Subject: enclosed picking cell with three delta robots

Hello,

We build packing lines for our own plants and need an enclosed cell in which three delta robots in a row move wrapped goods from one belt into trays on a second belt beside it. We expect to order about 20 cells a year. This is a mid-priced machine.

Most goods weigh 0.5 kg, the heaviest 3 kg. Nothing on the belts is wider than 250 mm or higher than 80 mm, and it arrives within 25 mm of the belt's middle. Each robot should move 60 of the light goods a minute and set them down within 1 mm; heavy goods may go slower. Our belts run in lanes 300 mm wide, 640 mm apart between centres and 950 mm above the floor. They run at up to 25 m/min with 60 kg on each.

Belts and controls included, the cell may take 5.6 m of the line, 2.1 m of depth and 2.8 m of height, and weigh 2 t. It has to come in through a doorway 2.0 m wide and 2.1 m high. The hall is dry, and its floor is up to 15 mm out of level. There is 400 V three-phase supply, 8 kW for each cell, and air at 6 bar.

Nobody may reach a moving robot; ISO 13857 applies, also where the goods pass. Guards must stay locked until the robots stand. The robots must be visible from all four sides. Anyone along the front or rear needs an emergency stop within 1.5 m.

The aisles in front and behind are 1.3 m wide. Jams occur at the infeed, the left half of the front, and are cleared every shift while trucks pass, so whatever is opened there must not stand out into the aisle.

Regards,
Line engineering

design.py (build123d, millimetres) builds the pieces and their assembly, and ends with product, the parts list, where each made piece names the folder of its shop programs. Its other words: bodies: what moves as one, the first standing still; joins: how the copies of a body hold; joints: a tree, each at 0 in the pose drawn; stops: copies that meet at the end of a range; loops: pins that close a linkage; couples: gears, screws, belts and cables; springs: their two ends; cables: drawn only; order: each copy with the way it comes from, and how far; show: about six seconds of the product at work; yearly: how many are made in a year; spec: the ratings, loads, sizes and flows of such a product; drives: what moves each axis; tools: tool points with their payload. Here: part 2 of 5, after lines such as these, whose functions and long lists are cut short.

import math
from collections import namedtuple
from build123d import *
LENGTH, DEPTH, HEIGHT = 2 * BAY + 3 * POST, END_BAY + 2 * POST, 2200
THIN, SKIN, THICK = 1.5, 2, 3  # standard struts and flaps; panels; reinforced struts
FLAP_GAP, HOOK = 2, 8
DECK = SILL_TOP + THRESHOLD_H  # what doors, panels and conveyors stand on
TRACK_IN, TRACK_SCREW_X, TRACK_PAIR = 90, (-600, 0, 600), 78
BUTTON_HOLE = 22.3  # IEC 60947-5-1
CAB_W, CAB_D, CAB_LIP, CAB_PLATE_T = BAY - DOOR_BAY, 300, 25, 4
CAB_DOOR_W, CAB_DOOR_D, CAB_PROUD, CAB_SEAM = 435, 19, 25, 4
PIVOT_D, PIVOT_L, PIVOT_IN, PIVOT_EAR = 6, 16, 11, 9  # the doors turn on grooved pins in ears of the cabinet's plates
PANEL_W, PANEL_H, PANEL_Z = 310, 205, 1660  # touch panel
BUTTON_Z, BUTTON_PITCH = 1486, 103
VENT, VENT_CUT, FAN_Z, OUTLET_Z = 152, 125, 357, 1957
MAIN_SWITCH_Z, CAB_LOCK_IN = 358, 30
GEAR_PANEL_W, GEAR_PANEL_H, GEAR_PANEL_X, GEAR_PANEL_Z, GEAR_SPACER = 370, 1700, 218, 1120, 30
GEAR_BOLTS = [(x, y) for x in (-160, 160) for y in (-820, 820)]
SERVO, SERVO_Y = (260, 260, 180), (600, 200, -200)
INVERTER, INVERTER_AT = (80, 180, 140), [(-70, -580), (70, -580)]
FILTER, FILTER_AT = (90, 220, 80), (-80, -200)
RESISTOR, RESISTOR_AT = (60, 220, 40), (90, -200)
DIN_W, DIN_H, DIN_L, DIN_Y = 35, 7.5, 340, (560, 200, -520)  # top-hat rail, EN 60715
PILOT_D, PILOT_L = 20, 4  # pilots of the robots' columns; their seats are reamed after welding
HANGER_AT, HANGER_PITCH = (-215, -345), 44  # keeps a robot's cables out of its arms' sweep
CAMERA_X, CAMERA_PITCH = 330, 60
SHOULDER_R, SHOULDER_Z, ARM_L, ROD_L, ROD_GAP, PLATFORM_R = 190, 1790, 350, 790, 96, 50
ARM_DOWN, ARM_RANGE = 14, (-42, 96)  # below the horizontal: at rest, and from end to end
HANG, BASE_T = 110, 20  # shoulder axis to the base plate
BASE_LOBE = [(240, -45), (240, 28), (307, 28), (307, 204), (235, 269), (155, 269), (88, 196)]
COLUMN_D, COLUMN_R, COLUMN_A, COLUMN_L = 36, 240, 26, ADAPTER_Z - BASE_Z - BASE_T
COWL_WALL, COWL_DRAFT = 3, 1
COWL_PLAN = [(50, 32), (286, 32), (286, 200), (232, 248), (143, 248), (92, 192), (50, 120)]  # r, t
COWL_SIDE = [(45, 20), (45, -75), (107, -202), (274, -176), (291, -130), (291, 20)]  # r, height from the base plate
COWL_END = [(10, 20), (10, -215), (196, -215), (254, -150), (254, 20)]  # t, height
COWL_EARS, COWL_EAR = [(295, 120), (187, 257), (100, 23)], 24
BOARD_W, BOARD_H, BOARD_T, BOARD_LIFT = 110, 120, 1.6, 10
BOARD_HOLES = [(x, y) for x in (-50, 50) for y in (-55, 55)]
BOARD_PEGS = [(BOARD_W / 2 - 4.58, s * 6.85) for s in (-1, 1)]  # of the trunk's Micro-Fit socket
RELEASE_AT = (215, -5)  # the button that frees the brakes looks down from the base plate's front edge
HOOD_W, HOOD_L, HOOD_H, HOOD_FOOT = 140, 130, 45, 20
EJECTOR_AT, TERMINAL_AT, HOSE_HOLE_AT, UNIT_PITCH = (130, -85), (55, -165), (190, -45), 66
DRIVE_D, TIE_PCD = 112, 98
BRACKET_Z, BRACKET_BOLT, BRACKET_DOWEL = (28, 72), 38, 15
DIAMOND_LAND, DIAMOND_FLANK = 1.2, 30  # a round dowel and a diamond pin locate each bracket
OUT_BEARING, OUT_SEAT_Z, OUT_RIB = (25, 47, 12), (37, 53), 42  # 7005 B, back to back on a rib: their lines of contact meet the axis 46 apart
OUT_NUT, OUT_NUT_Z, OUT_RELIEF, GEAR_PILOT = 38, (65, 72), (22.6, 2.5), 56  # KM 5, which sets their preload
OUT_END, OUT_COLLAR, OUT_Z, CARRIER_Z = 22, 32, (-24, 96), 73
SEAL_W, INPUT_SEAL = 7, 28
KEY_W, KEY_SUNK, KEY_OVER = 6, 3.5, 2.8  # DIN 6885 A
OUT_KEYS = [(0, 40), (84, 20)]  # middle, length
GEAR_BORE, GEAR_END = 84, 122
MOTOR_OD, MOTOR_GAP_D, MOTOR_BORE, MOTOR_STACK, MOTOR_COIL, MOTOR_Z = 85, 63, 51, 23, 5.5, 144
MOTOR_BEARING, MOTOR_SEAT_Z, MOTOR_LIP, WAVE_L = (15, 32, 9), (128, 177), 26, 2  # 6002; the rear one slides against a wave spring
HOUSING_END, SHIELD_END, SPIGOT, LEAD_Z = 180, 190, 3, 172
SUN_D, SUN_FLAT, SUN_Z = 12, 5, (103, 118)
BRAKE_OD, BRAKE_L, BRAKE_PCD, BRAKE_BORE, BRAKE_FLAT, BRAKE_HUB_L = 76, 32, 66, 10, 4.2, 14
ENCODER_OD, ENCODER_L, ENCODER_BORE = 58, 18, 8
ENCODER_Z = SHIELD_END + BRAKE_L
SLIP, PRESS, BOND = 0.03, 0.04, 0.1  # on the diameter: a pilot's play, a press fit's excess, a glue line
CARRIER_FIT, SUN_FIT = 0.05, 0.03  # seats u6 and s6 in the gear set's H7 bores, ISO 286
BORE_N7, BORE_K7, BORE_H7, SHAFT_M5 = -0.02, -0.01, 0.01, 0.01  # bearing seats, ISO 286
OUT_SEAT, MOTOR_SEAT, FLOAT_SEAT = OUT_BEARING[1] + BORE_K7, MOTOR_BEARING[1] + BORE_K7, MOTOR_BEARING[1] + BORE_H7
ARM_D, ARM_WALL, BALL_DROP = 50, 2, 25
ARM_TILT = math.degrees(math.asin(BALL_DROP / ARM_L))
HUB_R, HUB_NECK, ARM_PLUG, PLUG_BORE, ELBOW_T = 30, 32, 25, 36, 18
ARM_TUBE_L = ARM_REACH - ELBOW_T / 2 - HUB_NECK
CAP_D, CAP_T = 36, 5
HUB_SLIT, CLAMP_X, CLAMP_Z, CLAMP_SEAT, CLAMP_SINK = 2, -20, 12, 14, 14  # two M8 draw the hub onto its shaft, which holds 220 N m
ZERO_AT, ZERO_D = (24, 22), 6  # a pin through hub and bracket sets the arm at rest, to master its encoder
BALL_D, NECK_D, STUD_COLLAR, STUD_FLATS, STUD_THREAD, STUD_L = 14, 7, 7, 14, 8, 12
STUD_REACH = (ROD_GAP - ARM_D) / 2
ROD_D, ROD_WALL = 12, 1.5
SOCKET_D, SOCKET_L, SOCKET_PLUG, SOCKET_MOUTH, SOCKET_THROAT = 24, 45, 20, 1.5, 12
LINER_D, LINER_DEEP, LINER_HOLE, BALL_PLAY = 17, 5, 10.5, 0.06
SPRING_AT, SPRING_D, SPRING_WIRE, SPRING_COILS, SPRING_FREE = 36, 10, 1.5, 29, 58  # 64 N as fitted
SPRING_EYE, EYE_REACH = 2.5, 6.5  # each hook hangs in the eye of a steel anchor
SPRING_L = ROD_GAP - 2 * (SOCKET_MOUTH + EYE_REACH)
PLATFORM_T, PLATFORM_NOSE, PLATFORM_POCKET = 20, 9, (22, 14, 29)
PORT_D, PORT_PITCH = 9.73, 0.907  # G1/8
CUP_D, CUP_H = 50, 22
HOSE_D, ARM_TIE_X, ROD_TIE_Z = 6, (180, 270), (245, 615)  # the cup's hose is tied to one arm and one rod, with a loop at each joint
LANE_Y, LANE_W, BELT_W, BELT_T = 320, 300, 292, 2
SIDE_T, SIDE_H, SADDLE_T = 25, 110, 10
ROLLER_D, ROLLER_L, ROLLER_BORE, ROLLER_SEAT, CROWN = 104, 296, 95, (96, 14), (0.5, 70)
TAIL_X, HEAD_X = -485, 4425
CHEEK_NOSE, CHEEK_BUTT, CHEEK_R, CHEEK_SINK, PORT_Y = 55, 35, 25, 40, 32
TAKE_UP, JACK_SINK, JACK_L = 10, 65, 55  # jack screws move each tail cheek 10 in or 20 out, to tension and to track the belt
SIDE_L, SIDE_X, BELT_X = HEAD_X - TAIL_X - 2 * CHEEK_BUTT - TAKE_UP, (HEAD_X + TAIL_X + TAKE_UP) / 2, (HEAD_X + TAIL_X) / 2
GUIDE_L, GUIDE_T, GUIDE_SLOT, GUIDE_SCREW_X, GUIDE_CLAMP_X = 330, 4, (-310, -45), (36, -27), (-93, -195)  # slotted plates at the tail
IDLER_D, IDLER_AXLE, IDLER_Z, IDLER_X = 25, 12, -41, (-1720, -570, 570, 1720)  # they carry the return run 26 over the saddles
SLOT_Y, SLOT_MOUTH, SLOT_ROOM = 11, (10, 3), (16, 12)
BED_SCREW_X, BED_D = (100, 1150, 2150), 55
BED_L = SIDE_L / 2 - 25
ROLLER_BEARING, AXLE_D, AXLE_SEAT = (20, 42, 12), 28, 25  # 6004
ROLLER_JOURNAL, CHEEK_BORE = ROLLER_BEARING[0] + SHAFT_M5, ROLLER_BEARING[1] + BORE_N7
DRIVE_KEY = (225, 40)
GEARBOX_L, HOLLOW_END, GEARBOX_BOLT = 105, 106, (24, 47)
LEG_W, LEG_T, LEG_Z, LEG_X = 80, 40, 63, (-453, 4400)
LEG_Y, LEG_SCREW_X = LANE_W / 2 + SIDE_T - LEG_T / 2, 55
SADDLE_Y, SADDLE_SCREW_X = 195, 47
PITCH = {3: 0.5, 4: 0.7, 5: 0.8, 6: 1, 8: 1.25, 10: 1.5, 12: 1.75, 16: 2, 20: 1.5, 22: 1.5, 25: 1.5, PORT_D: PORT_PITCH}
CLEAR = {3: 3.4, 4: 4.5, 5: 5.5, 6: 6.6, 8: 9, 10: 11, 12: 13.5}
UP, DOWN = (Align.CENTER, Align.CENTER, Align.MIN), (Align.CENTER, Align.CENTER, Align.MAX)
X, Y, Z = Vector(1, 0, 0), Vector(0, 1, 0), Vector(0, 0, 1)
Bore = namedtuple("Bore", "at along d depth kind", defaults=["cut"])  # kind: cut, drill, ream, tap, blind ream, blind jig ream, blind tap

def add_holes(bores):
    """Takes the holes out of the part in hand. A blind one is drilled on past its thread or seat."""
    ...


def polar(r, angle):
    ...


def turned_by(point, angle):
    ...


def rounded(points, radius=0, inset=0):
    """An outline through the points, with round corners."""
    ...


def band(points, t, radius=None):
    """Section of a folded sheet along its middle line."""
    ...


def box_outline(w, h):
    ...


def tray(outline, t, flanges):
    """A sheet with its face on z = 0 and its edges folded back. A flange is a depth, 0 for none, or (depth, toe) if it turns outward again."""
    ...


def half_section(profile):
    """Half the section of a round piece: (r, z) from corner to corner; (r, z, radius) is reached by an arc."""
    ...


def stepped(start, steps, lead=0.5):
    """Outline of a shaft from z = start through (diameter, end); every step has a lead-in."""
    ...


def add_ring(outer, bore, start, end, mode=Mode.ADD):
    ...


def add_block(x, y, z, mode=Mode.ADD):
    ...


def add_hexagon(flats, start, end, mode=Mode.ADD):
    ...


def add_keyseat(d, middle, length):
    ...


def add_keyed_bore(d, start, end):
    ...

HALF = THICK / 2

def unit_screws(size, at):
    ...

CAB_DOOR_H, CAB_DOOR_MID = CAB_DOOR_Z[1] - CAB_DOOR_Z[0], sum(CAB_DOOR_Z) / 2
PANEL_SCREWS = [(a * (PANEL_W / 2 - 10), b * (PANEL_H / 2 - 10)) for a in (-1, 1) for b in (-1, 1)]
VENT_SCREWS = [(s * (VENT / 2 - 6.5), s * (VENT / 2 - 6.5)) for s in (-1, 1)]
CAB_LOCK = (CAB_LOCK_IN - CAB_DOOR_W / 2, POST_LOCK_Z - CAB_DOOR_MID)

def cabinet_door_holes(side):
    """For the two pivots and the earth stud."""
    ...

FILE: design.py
def add_cutout(z, w, h, screws):
    with Locations((0, z - CAB_DOOR_MID)):
        Box(w, h, 2 * SKIN, mode=Mode.SUBTRACT)
    add_holes([Bore((x, y + z - CAB_DOOR_MID, 0), -Z, CLEAR[4], SKIN) for x, y in screws])


def make_left_cabinet_door():
    """Its closing strip lies under the right door's rim."""
    with BuildPart() as door:
        add(tray(box_outline(CAB_DOOR_W, CAB_DOOR_H), SKIN, [CAB_DOOR_D, (CAB_PROUD, HOOK), CAB_DOOR_D, CAB_DOOR_D]))
        add_cutout(PANEL_Z, PANEL_W - 36, PANEL_H - 36, PANEL_SCREWS)
        add_cutout(FAN_Z, VENT_CUT, VENT_CUT, VENT_SCREWS)
        add_holes(cabinet_door_holes(-1) + [Bore((k * BUTTON_PITCH, BUTTON_Z - CAB_DOOR_MID, 0), -Z, BUTTON_HOLE, SKIN) for k in (-1, 0, 1)])
    return door.part


def make_right_cabinet_door():
    with BuildPart() as door:
        add(tray(box_outline(CAB_DOOR_W, CAB_DOOR_H), SKIN, [CAB_DOOR_D, CAB_DOOR_D, CAB_DOOR_D, CAB_PROUD - SKIN]))
        add_cutout(OUTLET_Z, VENT_CUT, VENT_CUT, VENT_SCREWS)
        add_holes(cabinet_door_holes(1) + [Bore((*at, 0), -Z, BUTTON_HOLE, SKIN) for at in (CAB_LOCK, (0, MAIN_SWITCH_Z - CAB_DOOR_MID))])
    return door.part


DRIVE_UNITS = [*(("Servo drive", SERVO, (0, y)) for y in SERVO_Y), *(("Inverter", INVERTER, at) for at in INVERTER_AT)]
SUPPLY_UNITS = [("Mains filter", FILTER, FILTER_AT), ("Braking resistor", RESISTOR, RESISTOR_AT)]
DIN_SCREW_X = (10 - DIN_L / 2, DIN_L / 2 - 10)
DRIVE_PANEL_HOLES = [Bore((*p, 0), -Z, CLEAR[5], SKIN) for _, size, at in DRIVE_UNITS for p in unit_screws(size, at)]
SUPPLY_PANEL_HOLES = [Bore((*p, 0), -Z, CLEAR[5], SKIN) for p in [*(p for _, size, at in SUPPLY_UNITS for p in unit_screws(size, at)), *((x, y) for x in DIN_SCREW_X for y in DIN_Y)]]


def make_gear_panel(holes):
    with BuildPart() as panel:
        add(tray(box_outline(GEAR_PANEL_W, GEAR_PANEL_H), SKIN, [CAB_DOOR_D] * 4))
        add_holes(holes + [Bore((*at, 0), -Z, CLEAR[8], SKIN) for at in GEAR_BOLTS])
    return panel.part


def make_drive_panel():
    return make_gear_panel(DRIVE_PANEL_HOLES)


def make_supply_panel():
    return make_gear_panel(SUPPLY_PANEL_HOLES)


# ---- Robot base

LEG_ANGLES = (0, 120, 240)
BRACKET_MID = sum(BRACKET_Z) / 2
MOTOR_LEAD_AT, SIGNAL_LEAD_AT = (SHOULDER_R, LEAD_Z), (SHOULDER_R, ENCODER_Z)
HOOD_SCREWS = [(0, s * (HOOD_W + HOOD_FOOT) / 2) for s in (-1, 1)]
EJECTOR_SCREWS = [(EJECTOR_AT[0] + s * UNIT_PITCH / 2, EJECTOR_AT[1]) for s in (-1, 1)]
TERMINAL_SCREWS = [(TERMINAL_AT[0] + s * UNIT_PITCH / 2, TERMINAL_AT[1]) for s in (-1, 1)]
LOBE_HOLES = [*(((SHOULDER_R + s * BRACKET_BOLT, BRACKET_MID), CLEAR[10], "drill") for s in (-1, 1)),
              *(((SHOULDER_R + s * BRACKET_DOWEL, BRACKET_MID), 8, "ream") for s in (-1, 1)),
              (polar(COLUMN_R, COLUMN_A), CLEAR[12], "drill"), (MOTOR_LEAD_AT, 10, "drill"), (SIGNAL_LEAD_AT, 16, "drill")]
BASE_HOLES = [*(Bore((*polar(COLUMN_R, COLUMN_A + a), BASE_T), -Z, PILOT_D, PILOT_L + 1, "blind jig ream") for a in LEG_ANGLES),
              *(Bore((*turned_by(at, a), BASE_T), -Z, d, BASE_T, kind) for a in LEG_ANGLES for at, d, kind in LOBE_HOLES),
              *(Bore((*turned_by(at, a), 0), Z, 5, 12, "blind tap") for a in LEG_ANGLES for at in COWL_EARS),
              Bore((*HOSE_HOLE_AT, BASE_T), -Z, 10, BASE_T, "drill"), Bore((*RELEASE_AT, BASE_T), -Z, BUTTON_HOLE, BASE_T, "drill"),
              *(Bore((*at, BASE_T), -Z, 3, 8, "blind tap") for at in BOARD_HOLES),
              *(Bore((*at, BASE_T), -Z, 5, 12, "blind tap") for at in HOOD_SCREWS + EJECTOR_SCREWS + TERMINAL_SCREWS)]


def make_base_plate():
    with BuildPart() as plate:
        extrude(rounded([turned_by(p, a) for a in LEG_ANGLES for p in BASE_LOBE], 12), amount=BASE_T, dir=Z)
        add_holes(BASE_HOLES)
    return plate.part


COLUMN_PROFILE = stepped(-PILOT_L, [(PILOT_D - SLIP, 0), (COLUMN_D, COLUMN_L), (PILOT_D - SLIP, COLUMN_L + PILOT_L)])
COLUMN_HOLES = [Bore((0, 0, -PILOT_L), Z, 12, 29, "blind tap"), Bore((0, 0, COLUMN_L + PILOT_L), -Z, 12, 29, "blind tap")]


def make_column():
    with BuildPart() as column:
        revolve(half_section(COLUMN_PROFILE), Axis.Z)
        add_holes(COLUMN_HOLES)
    return column.part


def cowl_body(inset):
    """What the plan, the side view and the end view have in common."""
    with BuildPart() as lobe:
        extrude(Pos(0, 0, inset) * rounded(COWL_PLAN, 22, inset), amount=250, dir=-Z, taper=COWL_DRAFT)
        extrude(Plane.XZ * rounded(COWL_SIDE, 14, inset), amount=300, dir=Y, mode=Mode.INTERSECT)
        extrude(Plane.YZ * rounded(COWL_END, 40, inset), amount=300, dir=X, mode=Mode.INTERSECT)
    return lobe.part


def cowl_outside():
    with BuildPart() as outside:
        add(cowl_body(0))
        with BuildSketch():
            with Locations(*COWL_EARS):
                RectangleRounded(COWL_EAR, COWL_EAR, 2)
        extrude(amount=-COWL_WALL)
    return outside.part


def make_cowling():
    """Slides up over a drive; the bracket fills the slot in its side."""
    with BuildPart() as cowling:
        add(cowl_outside())
        add(cowl_body(COWL_WALL), mode=Mode.SUBTRACT)
        add_holes([Bore((*at, 0), -Z, CLEAR[5], COWL_WALL) for at in COWL_EARS])
        with BuildSketch(Plane.XZ):
            with Locations((SHOULDER_R, -HANG)):
                Circle(DRIVE_D / 2 + 0.5)
                Trapezoid(DRIVE_D + 1 + 2 * HANG * math.tan(math.radians(COWL_DRAFT)), HANG, 90 - COWL_DRAFT, rotation=180, align=(Align.CENTER, Align.MAX))
        extrude(amount=-BRACKET_MID, mode=Mode.SUBTRACT)
    return cowling.part


def make_brake_board():
    with BuildPart() as board:
        Box(BOARD_W, BOARD_H, BOARD_T, align=UP)
        add_holes([Bore((*at, 0), Z, d, BOARD_T) for row, d in ((BOARD_HOLES, 3.2), (BOARD_PEGS, 3)) for at in row])
    return board.part


def make_board_hood():
    h = THIN / 2
    half = [(HOOD_W / 2 + HOOD_FOOT, h), (HOOD_W / 2 - h, h), (HOOD_W / 2 - h, HOOD_H - h)]
    with BuildPart() as hood:
        extrude(Plane.YZ * band([*half, *((-y, z) for y, z in half[::-1])], THIN), amount=HOOD_L / 2, both=True)
        add_holes([Bore((*at, 0), Z, CLEAR[5], THIN) for at in HOOD_SCREWS])
    return hood.part


# ---- Shoulder drive: z along the axis from the middle of the arm, y up

TIES = [polar(TIE_PCD / 2, 45 + 90 * k) for k in range(4)]
BRAKE_SCREWS = [polar(BRAKE_PCD / 2, 30 + 120 * k) for k in range(3)]
BRACKET_TAPS = [Bore((*at, BRACKET_Z[1]), -Z, 6, 18, "blind tap") for at in TIES]
BRACKET_TOP = [*(Bore((s * BRACKET_BOLT, HANG, BRACKET_MID), -Y, 10, 22, "blind tap") for s in (-1, 1)),
               *(Bore((s * BRACKET_DOWEL, HANG, BRACKET_MID), -Y, 8, 14, "blind ream") for s in (-1, 1))]
ZERO_REST = turned_by(ZERO_AT, ARM_TILT - ARM_DOWN)
BRACKET_ZERO = [Bore((-ZERO_REST[0], ZERO_REST[1], BRACKET_Z[0]), Z, ZERO_D, 10, "blind ream")]
RIB_Z = (OUT_SEAT_Z[0] + OUT_BEARING[2], OUT_SEAT_Z[1])
BRACKET_BORE = [(OUT_SEAT / 2 + 0.5, BRACKET_Z[0]), (OUT_SEAT / 2, BRACKET_Z[0] + 0.5), (OUT_SEAT / 2, RIB_Z[0]), (OUT_RIB / 2, RIB_Z[0]), (OUT_RIB / 2, RIB_Z[1]),
                (OUT_SEAT / 2, RIB_Z[1]), (OUT_SEAT / 2, OUT_NUT_Z[0] - 0.5), (OUT_SEAT / 2 + 0.5, OUT_NUT_Z[0]), (GEAR_PILOT / 2, OUT_NUT_Z[0]),
                (GEAR_PILOT / 2, BRACKET_Z[1] - 0.5), (GEAR_PILOT / 2 + 0.5, BRACKET_Z[1]), (0, BRACKET_Z[1]), (0, BRACKET_Z[0])]


def make_drive_bracket():
    """Hangs from the base plate, and carries the output shaft's two bearings, one from each side, and its seal."""
    with BuildPart() as bracket:
        with BuildSketch(Plane.XY.offset(BRACKET_Z[0])):
            Circle(DRIVE_D / 2)
            Rectangle(DRIVE_D, HANG, align=(Align.CENTER, Align.MIN))
        extrude(amount=BRACKET_Z[1] - BRACKET_Z[0])
        revolve(half_section(BRACKET_BORE), Axis.Z, mode=Mode.SUBTRACT)
        add_holes(BRACKET_TAPS + BRACKET_TOP + BRACKET_ZERO)
    return bracket.part


OUT_RELIEF_Z = (OUT_NUT_Z[0] - OUT_RELIEF[1], OUT_NUT_Z[0])
OUT_STEPS = [(OUT_END - SLIP, ARM_D / 2), (OUT_COLLAR, OUT_SEAT_Z[0]), (OUT_BEARING[0] + SHAFT_M5, OUT_RELIEF_Z[0]), (OUT_BEARING[0], CARRIER_Z), (OUT_END + CARRIER_FIT, OUT_Z[1])]
OUT_HOLES = [Bore((0, 0, OUT_Z[0]), Z, 8, 16, "blind tap")]


def make_output_shaft():
    with BuildPart() as shaft:
        revolve(half_section(stepped(OUT_Z[0], OUT_STEPS)), Axis.Z)
        add_ring(OUT_COLLAR, OUT_RELIEF[0], *OUT_RELIEF_Z, Mode.SUBTRACT)
        for middle, length in OUT_KEYS:
            add_keyseat(OUT_END, middle, length)
        add_holes(OUT_HOLES)
    return shaft.part


WALL_Z, INPUT_SEAL_Z = MOTOR_SEAT_Z[0] + MOTOR_BEARING[2], GEAR_END - SPIGOT
HOUSING_OUTSIDE = [(GEAR_BORE / 2 - SLIP / 2 - 0.5, GEAR_END - SPIGOT), (GEAR_BORE / 2 - SLIP / 2, GEAR_END - SPIGOT + 0.5), (GEAR_BORE / 2 - SLIP / 2, GEAR_END),
                   (DRIVE_D / 2 - 0.5, GEAR_END), (DRIVE_D / 2, GEAR_END + 0.5), (DRIVE_D / 2, HOUSING_END - 0.5), (DRIVE_D / 2 - 0.5, HOUSING_END)]
STATOR_R = (MOTOR_OD + 0.05) / 2
HOUSING_INSIDE = [(STATOR_R + 0.5, HOUSING_END), (STATOR_R, HOUSING_END - 0.5), (STATOR_R, MOTOR_Z), (MOTOR_OD / 2 - 1.2, MOTOR_Z), (MOTOR_OD / 2 - 1.2, WALL_Z),
                  (MOTOR_SEAT / 2 + 0.5, WALL_Z), (MOTOR_SEAT / 2, WALL_Z - 0.5), (MOTOR_SEAT / 2, MOTOR_SEAT_Z[0]), (MOTOR_LIP / 2, MOTOR_SEAT_Z[0])]
HOUSING_SEAL = [(MOTOR_LIP / 2, INPUT_SEAL_Z + SEAL_W), (INPUT_SEAL / 2, INPUT_SEAL_Z + SEAL_W), (INPUT_SEAL / 2, INPUT_SEAL_Z + 0.5), (INPUT_SEAL / 2 + 0.5, INPUT_SEAL_Z)]
HOUSING_HOLES = [*(Bore((*at, HOUSING_END), -Z, CLEAR[6], HOUSING_END - GEAR_END, "drill") for at in TIES), Bore((0, DRIVE_D / 2, LEAD_Z), -Y, 9, 15, "drill")]


def make_motor_housing():
    """Its seal keeps the gears' grease from the motor and the brake; both faces of the gear ring take a flange sealant."""
    with BuildPart() as housing:
        revolve(half_section(HOUSING_OUTSIDE + HOUSING_INSIDE + HOUSING_SEAL), Axis.Z)
        add_holes(HOUSING_HOLES)
    return housing.part


SHIELD_Z, WAVE_Z = MOTOR_SEAT_Z[1], MOTOR_SEAT_Z[1] + MOTOR_BEARING[2]
SHIELD_OUTSIDE = [(MOTOR_OD / 2 - 0.5, SHIELD_Z), (MOTOR_OD / 2, SHIELD_Z + 0.5), (MOTOR_OD / 2, HOUSING_END), (DRIVE_D / 2 - 0.5, HOUSING_END),
                  (DRIVE_D / 2, HOUSING_END + 0.5), (DRIVE_D / 2, SHIELD_END - 0.5), (DRIVE_D / 2 - 0.5, SHIELD_END)]
SHIELD_INSIDE = [(MOTOR_LIP / 2, SHIELD_END), (MOTOR_LIP / 2, WAVE_Z + WAVE_L), (FLOAT_SEAT / 2, WAVE_Z + WAVE_L),
                 (FLOAT_SEAT / 2, SHIELD_Z + 0.5), (FLOAT_SEAT / 2 + 0.5, SHIELD_Z)]
SHIELD_HOLES = [*(Bore((*at, SHIELD_END), -Z, CLEAR[6], SHIELD_END - HOUSING_END, "drill") for at in TIES),
                *(Bore((*at, SHIELD_END), -Z, 4, SHIELD_END - SHIELD_Z, "tap") for at in BRAKE_SCREWS)]


def make_end_shield():
    """Of steel, because the brake's disc rubs on it."""
    with BuildPart() as shield:
        revolve(half_section(SHIELD_OUTSIDE + SHIELD_INSIDE), Axis.Z)
        add_holes(SHIELD_HOLES)
    return shield.part


ROTOR_Z = (MOTOR_Z - 2, MOTOR_Z + MOTOR_STACK + 2)
BRAKE_SEAT = (SHIELD_Z + MOTOR_BEARING[2] + 1, SHIELD_END + BRAKE_HUB_L + 1)
ROTOR_STEPS = [(SUN_D + SUN_FIT, SUN_Z[1]), (MOTOR_BEARING[0] + SHAFT_M5, WALL_Z), (19, ROTOR_Z[0] - 3), (MOTOR_BORE + 3, ROTOR_Z[0]), (MOTOR_BORE - SLIP, ROTOR_Z[1]),
               (19, SHIELD_Z), (MOTOR_BEARING[0] + SHAFT_M5, BRAKE_SEAT[0]), (BRAKE_BORE - SLIP, BRAKE_SEAT[1]), (ENCODER_BORE - SLIP, ENCODER_Z + ENCODER_L - 4)]
ROTOR_FLATS = [(SUN_FLAT, SUN_Z), (BRAKE_FLAT, (SHIELD_END - 1, BRAKE_SEAT[1]))]


def make_rotor_shaft():
    with BuildPart() as shaft:
        revolve(half_section(stepped(SUN_Z[0], ROTOR_STEPS)), Axis.Z)
        for flat, span in ROTOR_FLATS:
            add_block((-SUN_D, SUN_D), (flat, SUN_D), span, Mode.SUBTRACT)
    return shaft.part


# ---- Upper arm: x along its tube, z along the shoulder axis, y up

PLUG_D = ARM_D - 2 * ARM_WALL - BOND


def add_plug(start, way):
    """The hollow spigot that is bonded into the arm's tube."""
    bore, end = PLUG_BORE / 2, ARM_PLUG
    profile = [(bore, 0), (PLUG_D / 2, 0), (PLUG_D / 2, end - 0.5), (PLUG_D / 2 - 0.5, end), (bore, end)]
    add(Plane(start, z_dir=way) * Solid.revolve(half_section(profile).face(), 360, Axis.Z))


CLAMP_SEATS = [(CLAMP_X, -CLAMP_SEAT, s * CLAMP_Z) for s in (-1, 1)]
CLAMP_TAPS = [Bore((x, HUB_SLIT / 2, z), Y, 8, 24.5, "tap") for x, _, z in CLAMP_SEATS]
HUB_ZERO = [Bore((*ZERO_AT, ARM_D / 2), -Z, ZERO_D, ARM_D, "ream")]


def make_arm_hub():
    """Slit and clamped; the key only clocks it."""
    with BuildPart() as hub:
        with BuildSketch():
            Circle(HUB_R)
            Rectangle(HUB_NECK, 2 * HUB_R, align=(Align.MIN, Align.CENTER))
            Circle(OUT_END / 2, mode=Mode.SUBTRACT)
        extrude(amount=ARM_D / 2, both=True)
        chamfer([e for e in hub.edges().filter_by(GeomType.CIRCLE) if e.radius < HUB_R / 2], 0.3)
        add_keyed_bore(OUT_END, -ARM_D / 2, ARM_D / 2)
        add_block((-HUB_R, 0), (-HUB_SLIT / 2, HUB_SLIT / 2), (-ARM_D / 2, ARM_D / 2), Mode.SUBTRACT)
        with BuildSketch(Plane.XZ.offset(CLAMP_SEAT)):  # the screws' seats, open to the side
            with Locations(*[(x - HUB_R / 2, z) for x, _, z in CLAMP_SEATS]):
                SlotCenterToCenter(HUB_R, CLAMP_SINK)
        extrude(amount=HUB_R, mode=Mode.SUBTRACT)
        add_holes([*(Bore(at, Y, CLEAR[8], CLAMP_SEAT) for at in CLAMP_SEATS), *CLAMP_TAPS, *HUB_ZERO])
        add_plug((HUB_NECK, 0, 0), X)
    return hub.part


def make_tube(d, wall, length):
    with BuildPart() as tube:
        add_ring(d, d - 2 * wall, 0, length)
    return tube.part


def make_arm_tube():
    return make_tube(ARM_D, ARM_WALL, ARM_TUBE_L)


ELBOW_HOLES = [Bore((0, -BALL_DROP, s * ARM_D / 2), Z * -s, STUD_THREAD, STUD_L + 2, "blind tap") for s in (-1, 1)]
ELBOW_LOW = BALL_DROP + ELBOW_T / 2


def make_elbow():
    with BuildPart() as elbow:
        with BuildSketch(Plane.ZY):
            Circle(ARM_D / 2)
            Rectangle(ARM_D, ELBOW_LOW, align=(Align.CENTER, Align.MAX))
        extrude(amount=ELBOW_T / 2, both=True)
        add_plug((-ELBOW_T / 2, 0, 0), -X)
        add_holes(ELBOW_HOLES)
    return elbow.part


CAP_PROFILE = [(CLEAR[8] / 2, 0), (CAP_D / 2, 0), (CAP_D / 2, CAP_T - 1), (CAP_D / 2 - 1, CAP_T), (CLEAR[8] / 2, CAP_T)]


def make_hub_cap():
    with BuildPart() as cap:
        revolve(half_section(CAP_PROFILE), Axis.Z)
    return cap.part


# ---- Ball joints, rods and platform

NECK_Z = STUD_REACH - math.sqrt(BALL_D**2 - NECK_D**2) / 2
STUD_SHANK = [(0, -STUD_L), (STUD_THREAD / 2 - 0.8, -STUD_L), (STUD_THREAD / 2, 0.8 - STUD_L), (STUD_THREAD / 2, -2.5), (3.1, -2.5), (3.1, 0)]
STUD_NECK = [(NECK_D / 2 + 2, STUD_COLLAR), (NECK_D / 2, STUD_COLLAR + 2)]
STUD_HEAD = [(STUD_NECK[0][0], 0), *STUD_NECK, (NECK_D / 2, NECK_Z), (BALL_D / 2, STUD_REACH, -BALL_D / 2), (0, STUD_REACH + BALL_D / 2, -BALL_D / 2)]


def make_ball_stud():
    with BuildPart() as stud:
        revolve(half_section(STUD_SHANK + STUD_HEAD), Axis.Z)
        add_hexagon(STUD_FLATS, 0, STUD_COLLAR)
    return stud.part


ROD_PLUG = (ROD_D - 2 * ROD_WALL - BOND) / 2
SOCKET_NECK = math.sqrt(SOCKET_D**2 - ROD_D**2) / 2
SOCKET_PROFILE = [(0, -SOCKET_D / 2), (SOCKET_D / 2, 0, -SOCKET_D / 2), (ROD_D / 2, SOCKET_NECK, -SOCKET_D / 2), (ROD_D / 2, SOCKET_L), (ROD_PLUG, SOCKET_L),
                  (ROD_PLUG, SOCKET_L + SOCKET_PLUG - 0.5), (ROD_PLUG - 0.5, SOCKET_L + SOCKET_PLUG), (0, SOCKET_L + SOCKET_PLUG)]
SOCKET_HOLES = [Bore((0, -SOCKET_MOUTH, SPRING_AT), Y, 4, SOCKET_MOUTH + ROD_D / 2, "tap")]
SOCKET_FLAT_END = SPRING_AT + 5


def make_socket():
    """The ball's centre is the origin; it enters from -y. The spring's anchor stands on the flat."""
    with BuildPart() as socket:
        revolve(half_section(SOCKET_PROFILE), Axis.Z)
        add_block((-SOCKET_D, SOCKET_D), (-SOCKET_D, -SOCKET_MOUTH), (-SOCKET_D, SOCKET_FLAT_END), Mode.SUBTRACT)
        add_holes([Bore((0, -SOCKET_MOUTH, 0), Y, LINER_D, SOCKET_MOUTH + LINER_DEEP), Bore((0, 0, 0), Y, SOCKET_THROAT, SOCKET_D), *SOCKET_HOLES])
    return socket.part


LINER_R, SEAT_R = (LINER_D + PRESS) / 2, (BALL_D + BALL_PLAY) / 2
LINER_OUTSIDE = [(LINER_R, SOCKET_MOUTH), (LINER_R, 0.4 - LINER_DEEP), (LINER_R - 0.4, -LINER_DEEP)]
LINER_INSIDE = [(LINER_HOLE / 2, -LINER_DEEP), (LINER_HOLE / 2, -math.sqrt(SEAT_R**2 - LINER_HOLE**2 / 4)), (SEAT_R, 0, -SEAT_R), (SEAT_R, SOCKET_MOUTH)]


def make_liner():
    with BuildPart() as liner:
        revolve(half_section(LINER_OUTSIDE + LINER_INSIDE), Axis.Z)
    return liner.part


def make_rod_tube():
    return make_tube(ROD_D, ROD_WALL, ROD_L - 2 * SOCKET_L)


def make_rod_spring():
    return make_tube(SPRING_D, SPRING_WIRE, SPRING_L)


PLATFORM_TIP, PLATFORM_ROOT = PLATFORM_R + PLATFORM_NOSE, ARM_D / 2 / math.tan(math.radians(60))
PLATFORM_OUTLINE = [turned_by(p, a) for a in LEG_ANGLES for p in ((PLATFORM_TIP, -ARM_D / 2), (PLATFORM_TIP, ARM_D / 2), (PLATFORM_ROOT, ARM_D / 2))]
STUD_HOLES = [Bore((*turned_by((PLATFORM_R, s * ARM_D / 2), a), 0), (Y * -s).rotate(Axis.Z, a), STUD_THREAD, STUD_L + 2, "blind tap") for a in LEG_ANGLES for s in (-1, 1)]
PORT_HOLES = [Bore((0, 0, PLATFORM_T / 2), -Z, PORT_D, PLATFORM_T, "tap")]


def platform_windows():
    with BuildSketch() as windows:
        with PolarLocations(PLATFORM_POCKET[2], 3):
            RectangleRounded(PLATFORM_POCKET[0], 2 * PLATFORM_POCKET[1], 6)
    return windows.sketch


def make_platform():
    with BuildPart() as platform:
        with BuildSketch() as outline:
            add(rounded(PLATFORM_OUTLINE))
            fillet(outline.vertices().sort_by_distance((0, 0, 0))[:3], 8)
            fillet(outline.vertices().sort_by_distance((0, 0, 0))[-6:], 2)
        extrude(amount=PLATFORM_T / 2, both=True)
        extrude(platform_windows(), amount=PLATFORM_T / 2, both=True, mode=Mode.SUBTRACT)
        add_holes(STUD_HOLES + PORT_HOLES)
    return platform.part


# ---- Conveyor

SIDE_PORT = 8 - PITCH[8]
SIDE_OUTLINE = [(0, -SIDE_H / 2), (SIDE_T, -SIDE_H / 2),
                *((SIDE_T - deep, SLOT_Y + s * wide / 2) for s in (-1, 1) for wide, deep in
                  [(SLOT_MOUTH[0], 0), SLOT_MOUTH, (SLOT_ROOM[0], SLOT_MOUTH[1]), SLOT_ROOM][::-s]),
                (SIDE_T, SIDE_H / 2), (0, SIDE_H / 2)]
SIDE_VOIDS = [[(4, low), (SIDE_T - 4, low), (SIDE_T - 4, high), (4, high)] for low, high in ((-24, -1), (40, 51))]
SADDLE_X = [(TRACK_IN, 1), (LENGTH / 2, 1), (LENGTH - TRACK_IN, -1)]  # where each lies, and which way it points
UNDER_X = [*(x + s * SADDLE_SCREW_X for x, s in SADDLE_X), LEG_X[0] + LEG_SCREW_X, LEG_X[1] - LEG_SCREW_X]
BED_SCREWS = [s * x for x in BED_SCREW_X for s in (-1, 1)]


def side_holes(hand):
    return [*(Bore((x, hand * (SIDE_T - SLOT_ROOM[1]), SLOT_Y), Y * -hand, CLEAR[5], SIDE_T - SLOT_ROOM[1], "drill") for x in BED_SCREWS),
            *(Bore((x - SIDE_X, hand * SIDE_T / 2, -SIDE_H / 2), Z, 6, 12, "blind tap") for x in UNDER_X),
            *(Bore((x + BELT_X - SIDE_X, 0, IDLER_Z), Y * hand, CLEAR[6], SIDE_T, "drill") for x in IDLER_X),
            *(Bore((SIDE_L / 2, hand * SIDE_T / 2, z), -X, 8, 22, "tap") for z in (-PORT_Y, PORT_Y))]


def make_conveyor_side(hand):
    """Slotted profile; its inner face lies on y = 0."""
    with BuildPart() as side:
        with BuildSketch(Plane.YZ):
            add(rounded(SIDE_OUTLINE))
            for void in SIDE_VOIDS:
                add(rounded(void), mode=Mode.SUBTRACT)
            with Locations((SIDE_T / 2, -PORT_Y), (SIDE_T / 2, PORT_Y)):
                Circle(SIDE_PORT / 2, mode=Mode.SUBTRACT)
        extrude(amount=SIDE_L / 2, both=True)
        if hand < 0:
            mirror(about=Plane.XZ, mode=Mode.REPLACE)
        add_holes(side_holes(hand))
    return side.part


def make_front_side():
    return make_conveyor_side(-1)


def make_rear_side():
    return make_conveyor_side(1)


BED_TOP = ROLLER_D / 2
BED_HOLES = [Bore((x, s * LANE_W / 2, SLOT_Y), Y * -s, CLEAR[5], THICK) for x in BED_SCREW_X for s in (-1, 1)]


def make_slider_bed():
    half = [(LANE_W / 2 - HALF, BED_TOP - BED_D), (LANE_W / 2 - HALF, BED_TOP - HALF)]
    with BuildPart() as bed:
        extrude(Plane.YZ.offset(0.5) * band([*half, *((-y, z) for y, z in half[::-1])], THICK), amount=BED_L, dir=X)
        add_holes(BED_HOLES)
    return bed.part


CHEEK_SEAT = ROLLER_BEARING[2] + 1
CHEEK_HOLES = [Bore((-CHEEK_BUTT, s * PORT_Y, SIDE_T / 2), X, CLEAR[8], CHEEK_NOSE + CHEEK_BUTT, "drill") for s in (-1, 1)]
CHEEK_SINKS = [Bore((CHEEK_NOSE, s * PORT_Y, SIDE_T / 2), -X, 15, CHEEK_SINK, "drill") for s in (-1, 1)]
GEARBOX_BOLTS = [(a * GEARBOX_BOLT[0], b * GEARBOX_BOLT[1]) for a in (-1, 1) for b in (-1, 1)]
GEARBOX_TAPS = [Bore((*at, SIDE_T), -Z, 6, SIDE_T, "tap") for at in GEARBOX_BOLTS]
CHEEK_RELIEF = (34, CHEEK_SEAT + 3)
JACK_SINKS = [Bore(hole.at, -X, 17, JACK_SINK, "drill") for hole in CHEEK_SINKS]
JACK_TAPS = [Bore((CHEEK_NOSE - JACK_SINK, *hole.at[1:]), -X, 10, CHEEK_NOSE + CHEEK_BUTT - JACK_SINK, "tap") for hole in CHEEK_SINKS]
GUIDE_TAPS = [Bore((x, s * SLOT_Y, SIDE_T), -Z, 6, 14, "blind tap") for x in GUIDE_SCREW_X for s in (-1, 1)]

def make_bearing_cheek(relief, holes):
    """Carries a roller's bearing; its inner face lies on z = 0, its nose points to +x."""
    with BuildPart() as cheek:
        add_block((-CHEEK_BUTT, CHEEK_NOSE), (-SIDE_H / 2, SIDE_H / 2), (0, SIDE_T))
        fillet(cheek.edges().filter_by(Axis.Z).group_by(Axis.X)[-1], CHEEK_R)
        add_ring(CHEEK_BORE, 0, 0, CHEEK_SEAT, Mode.SUBTRACT)
        chamfer([e for e in cheek.edges().group_by(Axis.Z)[0] if e.is_closed], 0.5)
        add_ring(CHEEK_RELIEF[0], 0, 0, relief, Mode.SUBTRACT)
        add_holes(holes)
    return cheek.part


def make_cheek():
    return make_bearing_cheek(CHEEK_RELIEF[1], CHEEK_HOLES + CHEEK_SINKS)


def make_drive_cheek():
    return make_bearing_cheek(SIDE_T, CHEEK_HOLES + CHEEK_SINKS + GEARBOX_TAPS)


def make_tail_cheek():
    return make_bearing_cheek(CHEEK_RELIEF[1], JACK_SINKS + JACK_TAPS + GUIDE_TAPS)


def make_take_up_plate():
    """Carries a tail cheek, and is clamped to the side profile through its slot."""
    with BuildPart() as plate:
        with BuildSketch() as outline:
            with Locations((CHEEK_NOSE, 0)):
                Rectangle(CHEEK_NOSE + GUIDE_L, SIDE_H, align=(Align.MAX, Align.CENTER))
            fillet(outline.vertices().group_by(Axis.X)[-1], CHEEK_R)
            fillet(outline.vertices().group_by(Axis.X)[0], 3)
            with Locations((sum(GUIDE_SLOT) / 2, SLOT_Y)):
                SlotCenterToCenter(GUIDE_SLOT[1] - GUIDE_SLOT[0], CLEAR[8], mode=Mode.SUBTRACT)
        extrude(amount=GUIDE_T)
        add_holes([Bore((x, SLOT_Y, 0), Z, CLEAR[6], GUIDE_T) for x in GUIDE_SCREW_X])
    return plate.part


SHELL_OUTSIDE = [(ROLLER_D / 2 - CROWN[0], -ROLLER_L / 2), (ROLLER_D / 2, CROWN[1] - ROLLER_L / 2), (ROLLER_D / 2, ROLLER_L / 2 - CROWN[1]), (ROLLER_D / 2 - CROWN[0], ROLLER_L / 2)]
DISC_Z = ROLLER_L / 2 - ROLLER_SEAT[1]
SHELL_MOUTH = [(ROLLER_SEAT[0] / 2 + 0.4, ROLLER_L / 2), (ROLLER_SEAT[0] / 2, ROLLER_L / 2 - 0.4), (ROLLER_SEAT[0] / 2, DISC_Z), (ROLLER_BORE / 2, DISC_Z)]


def make_roller_shell():
    with BuildPart() as shell:
        revolve(half_section(SHELL_OUTSIDE + SHELL_MOUTH + [(r, -z) for r, z in SHELL_MOUTH[::-1]]), Axis.Z)
    return shell.part


DISC_R = ROLLER_SEAT[0] / 2 + PRESS
DISC_OUTSIDE = [(DISC_R - 0.3, 0), (DISC_R, 0.8), (DISC_R, ROLLER_SEAT[1])]
DISC_INSIDE = [(AXLE_SEAT / 2, ROLLER_SEAT[1]), (AXLE_SEAT / 2, 0.5), (AXLE_SEAT / 2 + 0.5, 0)]


def make_roller_disc():
    with BuildPart() as disc:
        revolve(half_section(DISC_OUTSIDE + DISC_INSIDE), Axis.Z)
    return disc.part


JOURNAL_Z = LANE_W / 2 + 1
AXLE_END = JOURNAL_Z + ROLLER_BEARING[2]
TAIL_STEPS = [(ROLLER_JOURNAL, -JOURNAL_Z), (AXLE_SEAT + PRESS, -DISC_Z), (AXLE_D, DISC_Z), (AXLE_SEAT + PRESS, JOURNAL_Z), (ROLLER_JOURNAL, AXLE_END)]
DRIVE_END = LANE_W / 2 + SIDE_T + HOLLOW_END - 1
HEAD_STEPS = [*TAIL_STEPS, (ROLLER_BEARING[0] - SLIP, DRIVE_END)]
HEAD_HOLES = [Bore((0, 0, DRIVE_END), -Z, 8, 16, "blind tap")]


def make_tail_axle():
    with BuildPart() as axle:
        revolve(half_section(stepped(-AXLE_END, TAIL_STEPS)), Axis.Z)
    return axle.part


def make_drive_axle():
    with BuildPart() as axle:
        revolve(half_section(stepped(-AXLE_END, HEAD_STEPS)), Axis.Z)
        add_keyseat(ROLLER_BEARING[0], *DRIVE_KEY)
        add_holes(HEAD_HOLES)
    return axle.part


LEG_L, LEG_CORE = DECK - LEG_Z, 10 - PITCH[10]
LEG_SLOT = [(-4, 0), (-4, 3), (-8, 3), (-8, 8), (-4, 12), (4, 12), (8, 8), (8, 3), (4, 3), (4, 0)]  # slot 8
LEG_HALF = [(-LEG_W / 2, -LEG_T / 2), *((x, y - LEG_T / 2) for x, y in LEG_SLOT), (LEG_W / 2, -LEG_T / 2)]
LEG_OUTLINE = LEG_HALF + [(-x, -y) for x, y in LEG_HALF]
LEG_VOIDS = [[(s * x, s * y) for x, y in ((11, -17), (37, -17), (37, 17), (11, 17))] for s in (-1, 1)]
LEG_HOLES = [Bore((0, 0, 0), Z, 10, 40, "tap"), Bore((0, 0, LEG_L), -Z, 10, 25, "tap")]


def make_leg():
    with BuildPart() as leg:
        with BuildSketch():
            add(rounded(LEG_OUTLINE))
            for void in LEG_VOIDS:
                add(rounded(void), mode=Mode.SUBTRACT)
            Circle(LEG_CORE / 2, mode=Mode.SUBTRACT)
        extrude(amount=LEG_L)
        add_holes(LEG_HOLES)
    return leg.part


SIDE_MID = (LANE_W + SIDE_T) / 2
SUNK_HEAD = 22.4  # ISO 10642 M10
YOKE_SINKS = [Bore((0, s * LEG_Y, SADDLE_T), -Z, CLEAR[10], SADDLE_T, "drill") for s in (-1, 1)]
YOKE_HOLES = [Bore((LEG_SCREW_X, s * SIDE_MID, SADDLE_T), -Z, CLEAR[6], SADDLE_T, "drill") for s in (-1, 1)]
SADDLE_HOLES = [Bore((x, s * y, SADDLE_T), -Z, CLEAR[m], SADDLE_T, "drill") for x, y, m in ((0, SADDLE_Y, 5), (SADDLE_SCREW_X, SIDE_MID, 6)) for s in (-1, 1)]


def make_leg_yoke():
    with BuildPart() as yoke:
        add_block((-LEG_W / 2, LEG_SCREW_X + 15), (-LANE_W / 2 - SIDE_T, LANE_W / 2 + SIDE_T), (0, SADDLE_T))
        fillet(yoke.edges().filter_by(Axis.Z), 3)
        with Locations(*[hole.at for hole in YOKE_SINKS]):
            CounterSinkHole(CLEAR[10] / 2, SUNK_HEAD / 2, counter_sink_angle=90)
        add_holes(YOKE_HOLES)
    return yoke.part


def make_saddle():
    with BuildPart() as saddle:
        add_block((-15, SADDLE_SCREW_X + 15), (-SADDLE_Y - 15, SADDLE_Y + 15), (0, SADDLE_T))
        fillet(saddle.edges().filter_by(Axis.Z), 3)
        add_holes(SADDLE_HOLES)
    return saddle.part


# ---- Standard parts

HEX = {3: (5.5, 2, 2.4), 5: (8, 3.5, 4.7), 8: (13, 5.3, 6.8), 10: (16, 6.4, 8.4), 12: (18, 7.5, 10.8), 16: (24, 10, 14.8)}  # across flats, head, nut
CAP_HEAD = {3: (5.5, 2.5), 4: (7, 3), 5: (8.5, 4), 6: (10, 5), 8: (13, 6), 10: (16, 8), 12: (18, 10)}  # diameter, key
BUTTON_HEAD = {4: (7.6, 2.2, 2.5), 5: (9.5, 2.75, 3), 6: (10.5, 3.3, 4)}  # diameter, height, key


def make_hex_bolt(d, length):
    with BuildPart() as bolt:
        Cylinder(d / 2, length, align=DOWN)
        add_hexagon(HEX[d][0], 0, HEX[d][1])
    return bolt.part


def make_nut(d):
    with BuildPart() as nut:
        add_hexagon(HEX[d][0], 0, HEX[d][2])
        Hole(d / 2)
    return nut.part


def make_flange_bolt(length):
    with BuildPart() as bolt:
        Cylinder(5, length, align=DOWN)
        add_ring(22.3, 0, 0, 2)
        add_hexagon(15, 0, 9.2)
    return bolt.part


def make_flange_nut():
    with BuildPart() as nut:
        add_ring(21.8, 0, 0, 2)
        add_hexagon(15, 0, 10)
        Hole(5)
    return nut.part


def make_cap_screw(d, length):
    with BuildPart() as screw:
        Cylinder(d / 2, length, align=DOWN)
        Cylinder(CAP_HEAD[d][0] / 2, d, align=UP)
        add_hexagon(CAP_HEAD[d][1], d / 2, d, Mode.SUBTRACT)
    return screw.part


def make_button_screw(d, length):
    across, high, key = BUTTON_HEAD[d]
    with BuildPart() as screw:
        revolve(half_section([(0, -length), (d / 2, -length), (d / 2, 0), (across / 2, 0), (across / 2, high / 4), (across / 4, high), (0, high)]), Axis.Z)
        add_hexagon(key, high / 3, high, Mode.SUBTRACT)
    return screw.part


def make_sunk_screw(length):
    with BuildPart() as screw:
        revolve(half_section([(0, -length), (5, -length), (5, 5 - SUNK_HEAD / 2), (SUNK_HEAD / 2, 0), (0, 0)]), Axis.Z)
        add_hexagon(6, -4, 0, Mode.SUBTRACT)
    return screw.part


def make_pin(d, length):
    with BuildPart() as pin:
        revolve(half_section(stepped(0, [(d, length)])), Axis.Z)
    return pin.part


def make_diamond_pin(d, length, shank):
    """Its head bears on two lands only, across the line to the round dowel, so the pitch of the holes may stray."""
    slope = math.tan(math.radians(DIAMOND_FLANK))
    tip = math.sqrt((d - SLIP)**2 - DIAMOND_LAND**2) / 2 + DIAMOND_LAND / 2 / slope
    with BuildPart() as pin:
        revolve(half_section(stepped(0, [(d + PRESS / 2, shank), (d - SLIP, length)])), Axis.Z)
        with BuildSketch(Plane.XY.offset(shank)):
            Circle(d)
            Polygon((tip * slope, 0), (0, tip), (-tip * slope, 0), (0, -tip), align=None, mode=Mode.SUBTRACT)
        extrude(amount=length - shank, mode=Mode.SUBTRACT)
    return pin.part


def make_grooved_pin():
    """ISO 8745, driven in plain end first. Its ridges are drawn as a band, as they sit in the plate"""
    with BuildPart() as pin:
        revolve(half_section(stepped(0, [(PIVOT_D + 2 * PRESS, CAB_PLATE_T), (PIVOT_D, PIVOT_L)])), Axis.Z)
    return pin.part


def make_key(length):
    with BuildPart() as key:
        with BuildSketch():
            SlotOverall(length, KEY_W)
        extrude(amount=KEY_W)
    return key.part


def make_bearing_ring(size, inner):
    bore, outer, width = size
    split = bore + 0.32 * (outer - bore)
    with BuildPart() as ring:
        add_ring(split, bore, 0, width) if inner else add_ring(outer, split + 0.4, 0, width)
    return ring.part


def make_round(*steps, bore=0):
    """A bought part of plain round steps: (diameter, from, to)."""
    with BuildPart() as part:
        for d, start, end in steps:
            add_ring(d, bore, start, end)
    return part.part


def make_standoff():
    with BuildPart() as standoff:
        add_hexagon(HEX[3][0], 0, BOARD_LIFT)
        Cylinder(1.5, 6, align=DOWN)
        add_ring(3, 0, 3, BOARD_LIFT, Mode.SUBTRACT)
    return standoff.part


# ---- Bought parts of the drives

def make_shaft_seal(shaft, seat):
    r, out = shaft / 2, seat / 2
    with BuildPart() as seal:
        revolve(half_section([(out - 0.5, 0), (out, 0.7), (out, SEAL_W), (out - 2, SEAL_W), (out - 2, 2), (r + 2.1, 2), (r + 2.4, 6.5), (r + 1.6, 6.5), (r, 5), (r + 1.4, 2), (r, 0.5), (r + 1.5, 0)]), Axis.Z)
    return seal.part


def make_bearing_nut():
    with BuildPart() as nut:
        add_ring(OUT_NUT - 6, OUT_BEARING[0], *OUT_NUT_Z)
        add_ring(OUT_NUT, OUT_BEARING[0], OUT_NUT_Z[0] + 1.5, OUT_NUT_Z[1])
        with Locations((0, 0, OUT_NUT_Z[0])), PolarLocations(OUT_NUT / 2, 4):
            Box(4, 5, OUT_NUT_Z[1] - OUT_NUT_Z[0], align=UP, mode=Mode.SUBTRACT)
    return nut.part


def make_gear_ring():
    with BuildPart() as ring:
        add_ring(GEAR_PILOT - SLIP, OUT_RIB, BRACKET_Z[1] - SPIGOT, BRACKET_Z[1])
        add_ring(DRIVE_D, OUT_RIB, BRACKET_Z[1], GEAR_END)
        add_ring(GEAR_BORE, 0, BRACKET_Z[1] + 3, GEAR_END, Mode.SUBTRACT)
        add_holes([Bore((*at, GEAR_END), -Z, CLEAR[6], GEAR_END - BRACKET_Z[1]) for at in TIES])
    return ring.part


def make_gear_carrier():
    with BuildPart() as carrier:
        add_ring(OUT_NUT, 0, CARRIER_Z, BRACKET_Z[1] + 4)
        add_ring(GEAR_BORE - 2, 0, BRACKET_Z[1] + 4, SUN_Z[1])
        add_keyed_bore(OUT_END, CARRIER_Z, OUT_Z[1] + 2)
        add_ring(2 * SUN_D + 1, 0, SUN_Z[0] - 1, SUN_Z[1], Mode.SUBTRACT)
        with Locations((0, 0, SUN_Z[1])), PolarLocations(GEAR_BORE / 3, 3):
            Cylinder(9, 30, align=DOWN, mode=Mode.SUBTRACT)  # between the planets
    return carrier.part


def add_flat_bore(d, flat, span):
    add_ring(d, 0, *span, Mode.SUBTRACT)
    add_block((-d / 2, d / 2), (flat, d / 2), span)


def make_gear_sun():
    with BuildPart() as sun:
        add_ring(2 * SUN_D, 0, *SUN_Z)
        add_flat_bore(SUN_D, SUN_FLAT, SUN_Z)
    return sun.part


def make_stator():
    with BuildPart() as stack:
        add_ring(MOTOR_OD, MOTOR_GAP_D, 0, MOTOR_STACK)
        with PolarLocations(MOTOR_GAP_D / 2, 18):
            Box(2.4, 1.2, MOTOR_STACK, align=UP, mode=Mode.SUBTRACT)  # slot mouths between the teeth
    return stack.part


def make_windings():
    with BuildPart() as windings:
        for z in (-MOTOR_COIL, MOTOR_STACK):
            add_ring(MOTOR_OD - 4.4, MOTOR_GAP_D + 2.6, z, z + MOTOR_COIL)
    return windings.part


def make_rotor():
    outer = MOTOR_GAP_D - 1.2
    with BuildPart() as rotor:
        add_ring(outer, MOTOR_BORE, *ROTOR_Z)
        with Locations((0, 0, ROTOR_Z[0])), PolarLocations(outer / 2, 20):
            Box(6, 0.5, ROTOR_Z[1] - ROTOR_Z[0], align=UP, mode=Mode.SUBTRACT)  # between the magnets
    return rotor.part


def make_brake_body():
    """Coil body and armature plate on three sleeves."""
    with BuildPart() as body:
        add_ring(BRAKE_OD, 19, 9.7, BRAKE_L)
        add_ring(BRAKE_OD - 1, 19, 5.5, 9.5)
        with Locations(*BRAKE_SCREWS):
            Cylinder(3.5, BRAKE_L, align=UP)
            Hole(2.15)
    return body.part


def make_brake_disc():
    with BuildPart() as disc:
        add_ring(BRAKE_PCD - 9, 0, 0, 5.5)
        add_ring(18, 0, 0, BRAKE_HUB_L)
        add_flat_bore(BRAKE_BORE, BRAKE_FLAT + SLIP, (0, BRAKE_HUB_L))
    return disc.part


def make_encoder_case():
    with BuildPart() as case:
        add_ring(BRAKE_OD, 0, 0, 2)
        add_ring(ENCODER_OD, 0, 0, ENCODER_L)
        add_ring(ENCODER_BORE + 8.4, 0, 0, ENCODER_L - 2, Mode.SUBTRACT)
        add_holes([Bore((*at, 0), Z, 4.3, 2) for at in BRAKE_SCREWS])
    return case.part


def make_spring_anchor():
    """An M4 post with a flat eye."""
    wide, eye = SPRING_D - 2 * SPRING_WIRE, EYE_REACH + 0.1 - (SPRING_EYE - SPRING_WIRE) / 2
    with BuildPart() as anchor:
        Cylinder(wide / 2, eye + wide / 2, align=UP)
        Box(wide, SPRING_WIRE, eye + wide / 2, align=UP, mode=Mode.INTERSECT)
        add_hexagon(wide, 0, 2)
        Cylinder(2, 7, align=DOWN)
        add_holes([Bore((0, -wide / 2, eye), Y, SPRING_EYE, wide)])
    return anchor.part


def make_cable_hanger():
    with BuildPart() as hanger:
        Box(26, 20, 58, align=UP)
        Box(HANGER_PITCH + 14, 20, 3, align=UP)
        Box(14, 20, 53, align=UP, mode=Mode.SUBTRACT)
        add_holes([Bore((s * HANGER_PITCH / 2, 0, 0), Z, CLEAR[5], 3) for s in (-1, 1)])
    return hanger.part


def make_hose_tie(d, w, t, head):
    """Drawn shut round a tube and the hose beside it, its tail cut off"""
    apart, angle = (d + HOSE_D) / 2, math.degrees(math.acos((d - HOSE_D) / (d + HOSE_D)))
    with BuildPart() as tie:
        with BuildSketch():
            for out, mode in ((t, Mode.ADD), (0, Mode.SUBTRACT)):
                (x, y), (u, v) = polar(d / 2 + out, angle), polar(HOSE_D / 2 + out, angle)
                with BuildLine():
                    ThreePointArc((x, y), (-d / 2 - out, 0), (x, -y))
                    Line((x, -y), (apart + u, -v))
                    ThreePointArc((apart + u, -v), (apart + HOSE_D / 2 + out, 0), (apart + u, v))
                    Line((apart + u, v), (x, y))
                make_face(mode=mode)
        extrude(amount=w / 2, both=True)
        with Locations((0, (d + head[1]) / 2)):
            Box(*head)
    return tie.part


def make_cup_fitting():
    with BuildPart() as fitting:
        add_hexagon(14, -6, 0)
        add_ring(PORT_D, 0, 0, 7)
        add_ring(11, 0, -13, -6)
        Hole(2.5)
    return fitting.part


def make_cup():
    with BuildPart() as cup:
        revolve(half_section([(5.5, -6), (8.5, -6), (8.5, -11.5), (18.5, -15.5), (CUP_D / 2, 0.8 - CUP_H), (CUP_D / 2, -CUP_H), (16.5, -17.5), (5.5, -17.5)]), Axis.Z)
    return cup.part


def make_push_in_fitting():
    with BuildPart() as fitting:
        add_hexagon(13, 0, 12)
        add_ring(PORT_D, 0, -6, 0)
        add_ring(11, 0, 12, 16)
        add_ring(6, 0, 4, 16, Mode.SUBTRACT)
        Hole(2)
    return fitting.part


def make_lugged_unit(size, pitch, lug=3):
    """A box along x, with a foot for an M5 screw at each end."""
    with BuildPart() as unit:
        Box(*size, align=UP)
        chamfer(unit.edges().group_by(Axis.Z)[-1], 2)
        Box(pitch + 16, min(size[1], 30), lug, align=UP)
        add_holes([Bore((s * pitch / 2, 0, 0), Z, CLEAR[5], lug) for s in (-1, 1)])
    return unit.part


def make_camera():
    with BuildPart() as camera:
        add(make_lugged_unit((40, 40, 45), CAMERA_PITCH))
        add_ring(32, 0, 45, 80)
        add_ring(26, 0, 78, 80, Mode.SUBTRACT)
    return camera.part


def make_panel_unit(size):
    return make_lugged_unit((size[1], size[0], size[2]), size[1] + 20)


def make_din_rail():
    with BuildPart() as rail:
        half = [(DIN_W / 2, DIN_H - 0.5), (13, DIN_H - 0.5), (13, 0.5)]
        extrude(Plane.YZ * band([*half, *((-y, z) for y, z in half[::-1])], 1), amount=DIN_L / 2, both=True)
        add_holes([Bore((x, 0, 0), Z, CLEAR[5], 1) for x in DIN_SCREW_X])
    return rail.part


def make_din_unit(w, h, d):
    """Its clip reaches round both edges of the rail."""
    with BuildPart() as unit:
        add_block((-w / 2, w / 2), (-h / 2, h / 2), (DIN_H - 3, d))
        chamfer(unit.edges().filter_by(Axis.X).group_by(Axis.Z)[-1], 12)
        add_block((-w / 2, w / 2), (-DIN_W / 2, DIN_W / 2), (DIN_H - 1, DIN_H), Mode.SUBTRACT)
        add_block((-w / 2, w / 2), (2 - DIN_W / 2, DIN_W / 2 - 2), (0, DIN_H), Mode.SUBTRACT)
    return unit.part


# ---- Bought parts of the conveyors

def belt_face(out):
    """What a layer of the belt encloses, so far out from its back: it runs round both drums, and back over the return rollers."""
    half, drum, idler, last = HEAD_X - BELT_X, ROLLER_D / 2 + out, IDLER_D / 2 + BELT_T - out, IDLER_X[-1]
    rise = math.degrees(math.asin((drum + idler) / math.hypot(half - last, IDLER_Z)) - math.atan2(-IDLER_Z, half - last))
    leaves, meets, top = Vector(half, 0) + polar(drum, -90 - rise), Vector(last, IDLER_Z) + polar(idler, 90 - rise), Vector(last, IDLER_Z + idler)
    with BuildSketch(Plane.XZ) as face:
        with BuildLine():
            Line((0, drum), (half, drum))
            TangentArc((half, drum), leaves, tangent=(1, 0))
            Line(leaves, meets)
            TangentArc(top, meets, tangent=(1, 0))
            Line(top, (0, top.Y))
            mirror(about=Plane.YZ)
        make_face()
    return face.sketch


def make_belt():
    with BuildPart() as belt:
        extrude(belt_face(BELT_T), amount=BELT_W / 2, both=True)
        extrude(belt_face(0), amount=BELT_W / 2, both=True, mode=Mode.SUBTRACT)
    return belt.part


IDLER_TAPS = [Bore((0, 0, s * LANE_W / 2), Z * -s, 6, 14) for s in (-1, 1)]


def make_return_axle():
    with BuildPart() as axle:
        Cylinder(IDLER_AXLE / 2, LANE_W)
        add_holes(IDLER_TAPS)
    return axle.part


def make_slot_nut():
    """Its neck lies in the slot's mouth, 0.5 under the profile's face on z = 0."""
    with BuildPart() as nut:
        add_block((-10, 10), (0.3 - SLOT_MOUTH[0] / 2, SLOT_MOUTH[0] / 2 - 0.3), (-SLOT_MOUTH[1], -0.5))
        add_block((-10, 10), (0.3 - SLOT_ROOM[0] / 2, SLOT_ROOM[0] / 2 - 0.3), (2 - SLOT_ROOM[1], -SLOT_MOUTH[1]))
        Hole(4)
    return nut.part


def add_motor_body(x, side, corner):
    with BuildSketch(Plane.YZ.offset(x[0])) as section:
        with Locations((0, 66)):
            Rectangle(side, side)
        chamfer(section.vertices(), corner)
    extrude(section.sketch, amount=x[1] - x[0])


def make_gearmotor():
    """Angle gearbox, motor and terminal box; it bolts to the cheek on z = 0."""
    with BuildPart() as case:
        add_block((-45, 45), (-58, 58), (0, GEARBOX_L))
        fillet(case.edges().filter_by(Axis.Z), 10)
        with BuildSketch(Plane.XY.offset(GEARBOX_L)):  # pockets between the hub, the bolts' bosses and four ribs
            RectangleRounded(80, 106, 6)
            Circle(34, mode=Mode.SUBTRACT)
            Rectangle(116, 6, mode=Mode.SUBTRACT)
            Rectangle(6, 116, mode=Mode.SUBTRACT)
            with Locations(*GEARBOX_BOLTS):
                Circle(9, mode=Mode.SUBTRACT)
        extrude(amount=-8, mode=Mode.SUBTRACT)
        add_ring(68, 0, GEARBOX_L, GEARBOX_L + 4)
        add_motor_body((-70, -45), 100, 14)
        add_motor_body((-225, -70), 112, 10)
        add_motor_body((-310, -225), 120, 8)
        add_motor_body((-335, -310), 112, 16)
        add_block((-285, -140), (-100, -50), (30, 104))
        add_block((-215, -135), (-148, -85), (24, 116))
        add_block((-208, -142), (-141, -92), (116, 120))  # lid of the terminal box
        add_block((-290, -220), (-140, -75), (36, 100))
        for x in (-280, -258, -236):  # ribs of the plug
            add_block((x - 3, x + 3), (-140, -75), (100, 108))
        for y in (-54, 54):  # channels of the tie rods
            add_block((-220, -110), (y - 8, y + 8), (112, 126), Mode.SUBTRACT)
        add_holes([Bore((x, y, 126), -Z, 8, 10) for x in (-235, -100) for y in (-42, 42)])
        add_ring(40.4, 0, 0, GEARBOX_L + 4, Mode.SUBTRACT)
        add_holes([Bore((*at, 0), Z, CLEAR[6], GEARBOX_L) for at in GEARBOX_BOLTS])
    return case.part


def make_fan_cowl():
    with BuildPart() as cowl:
        add_motor_body((-378, -335), 108, 20)
    return cowl.part
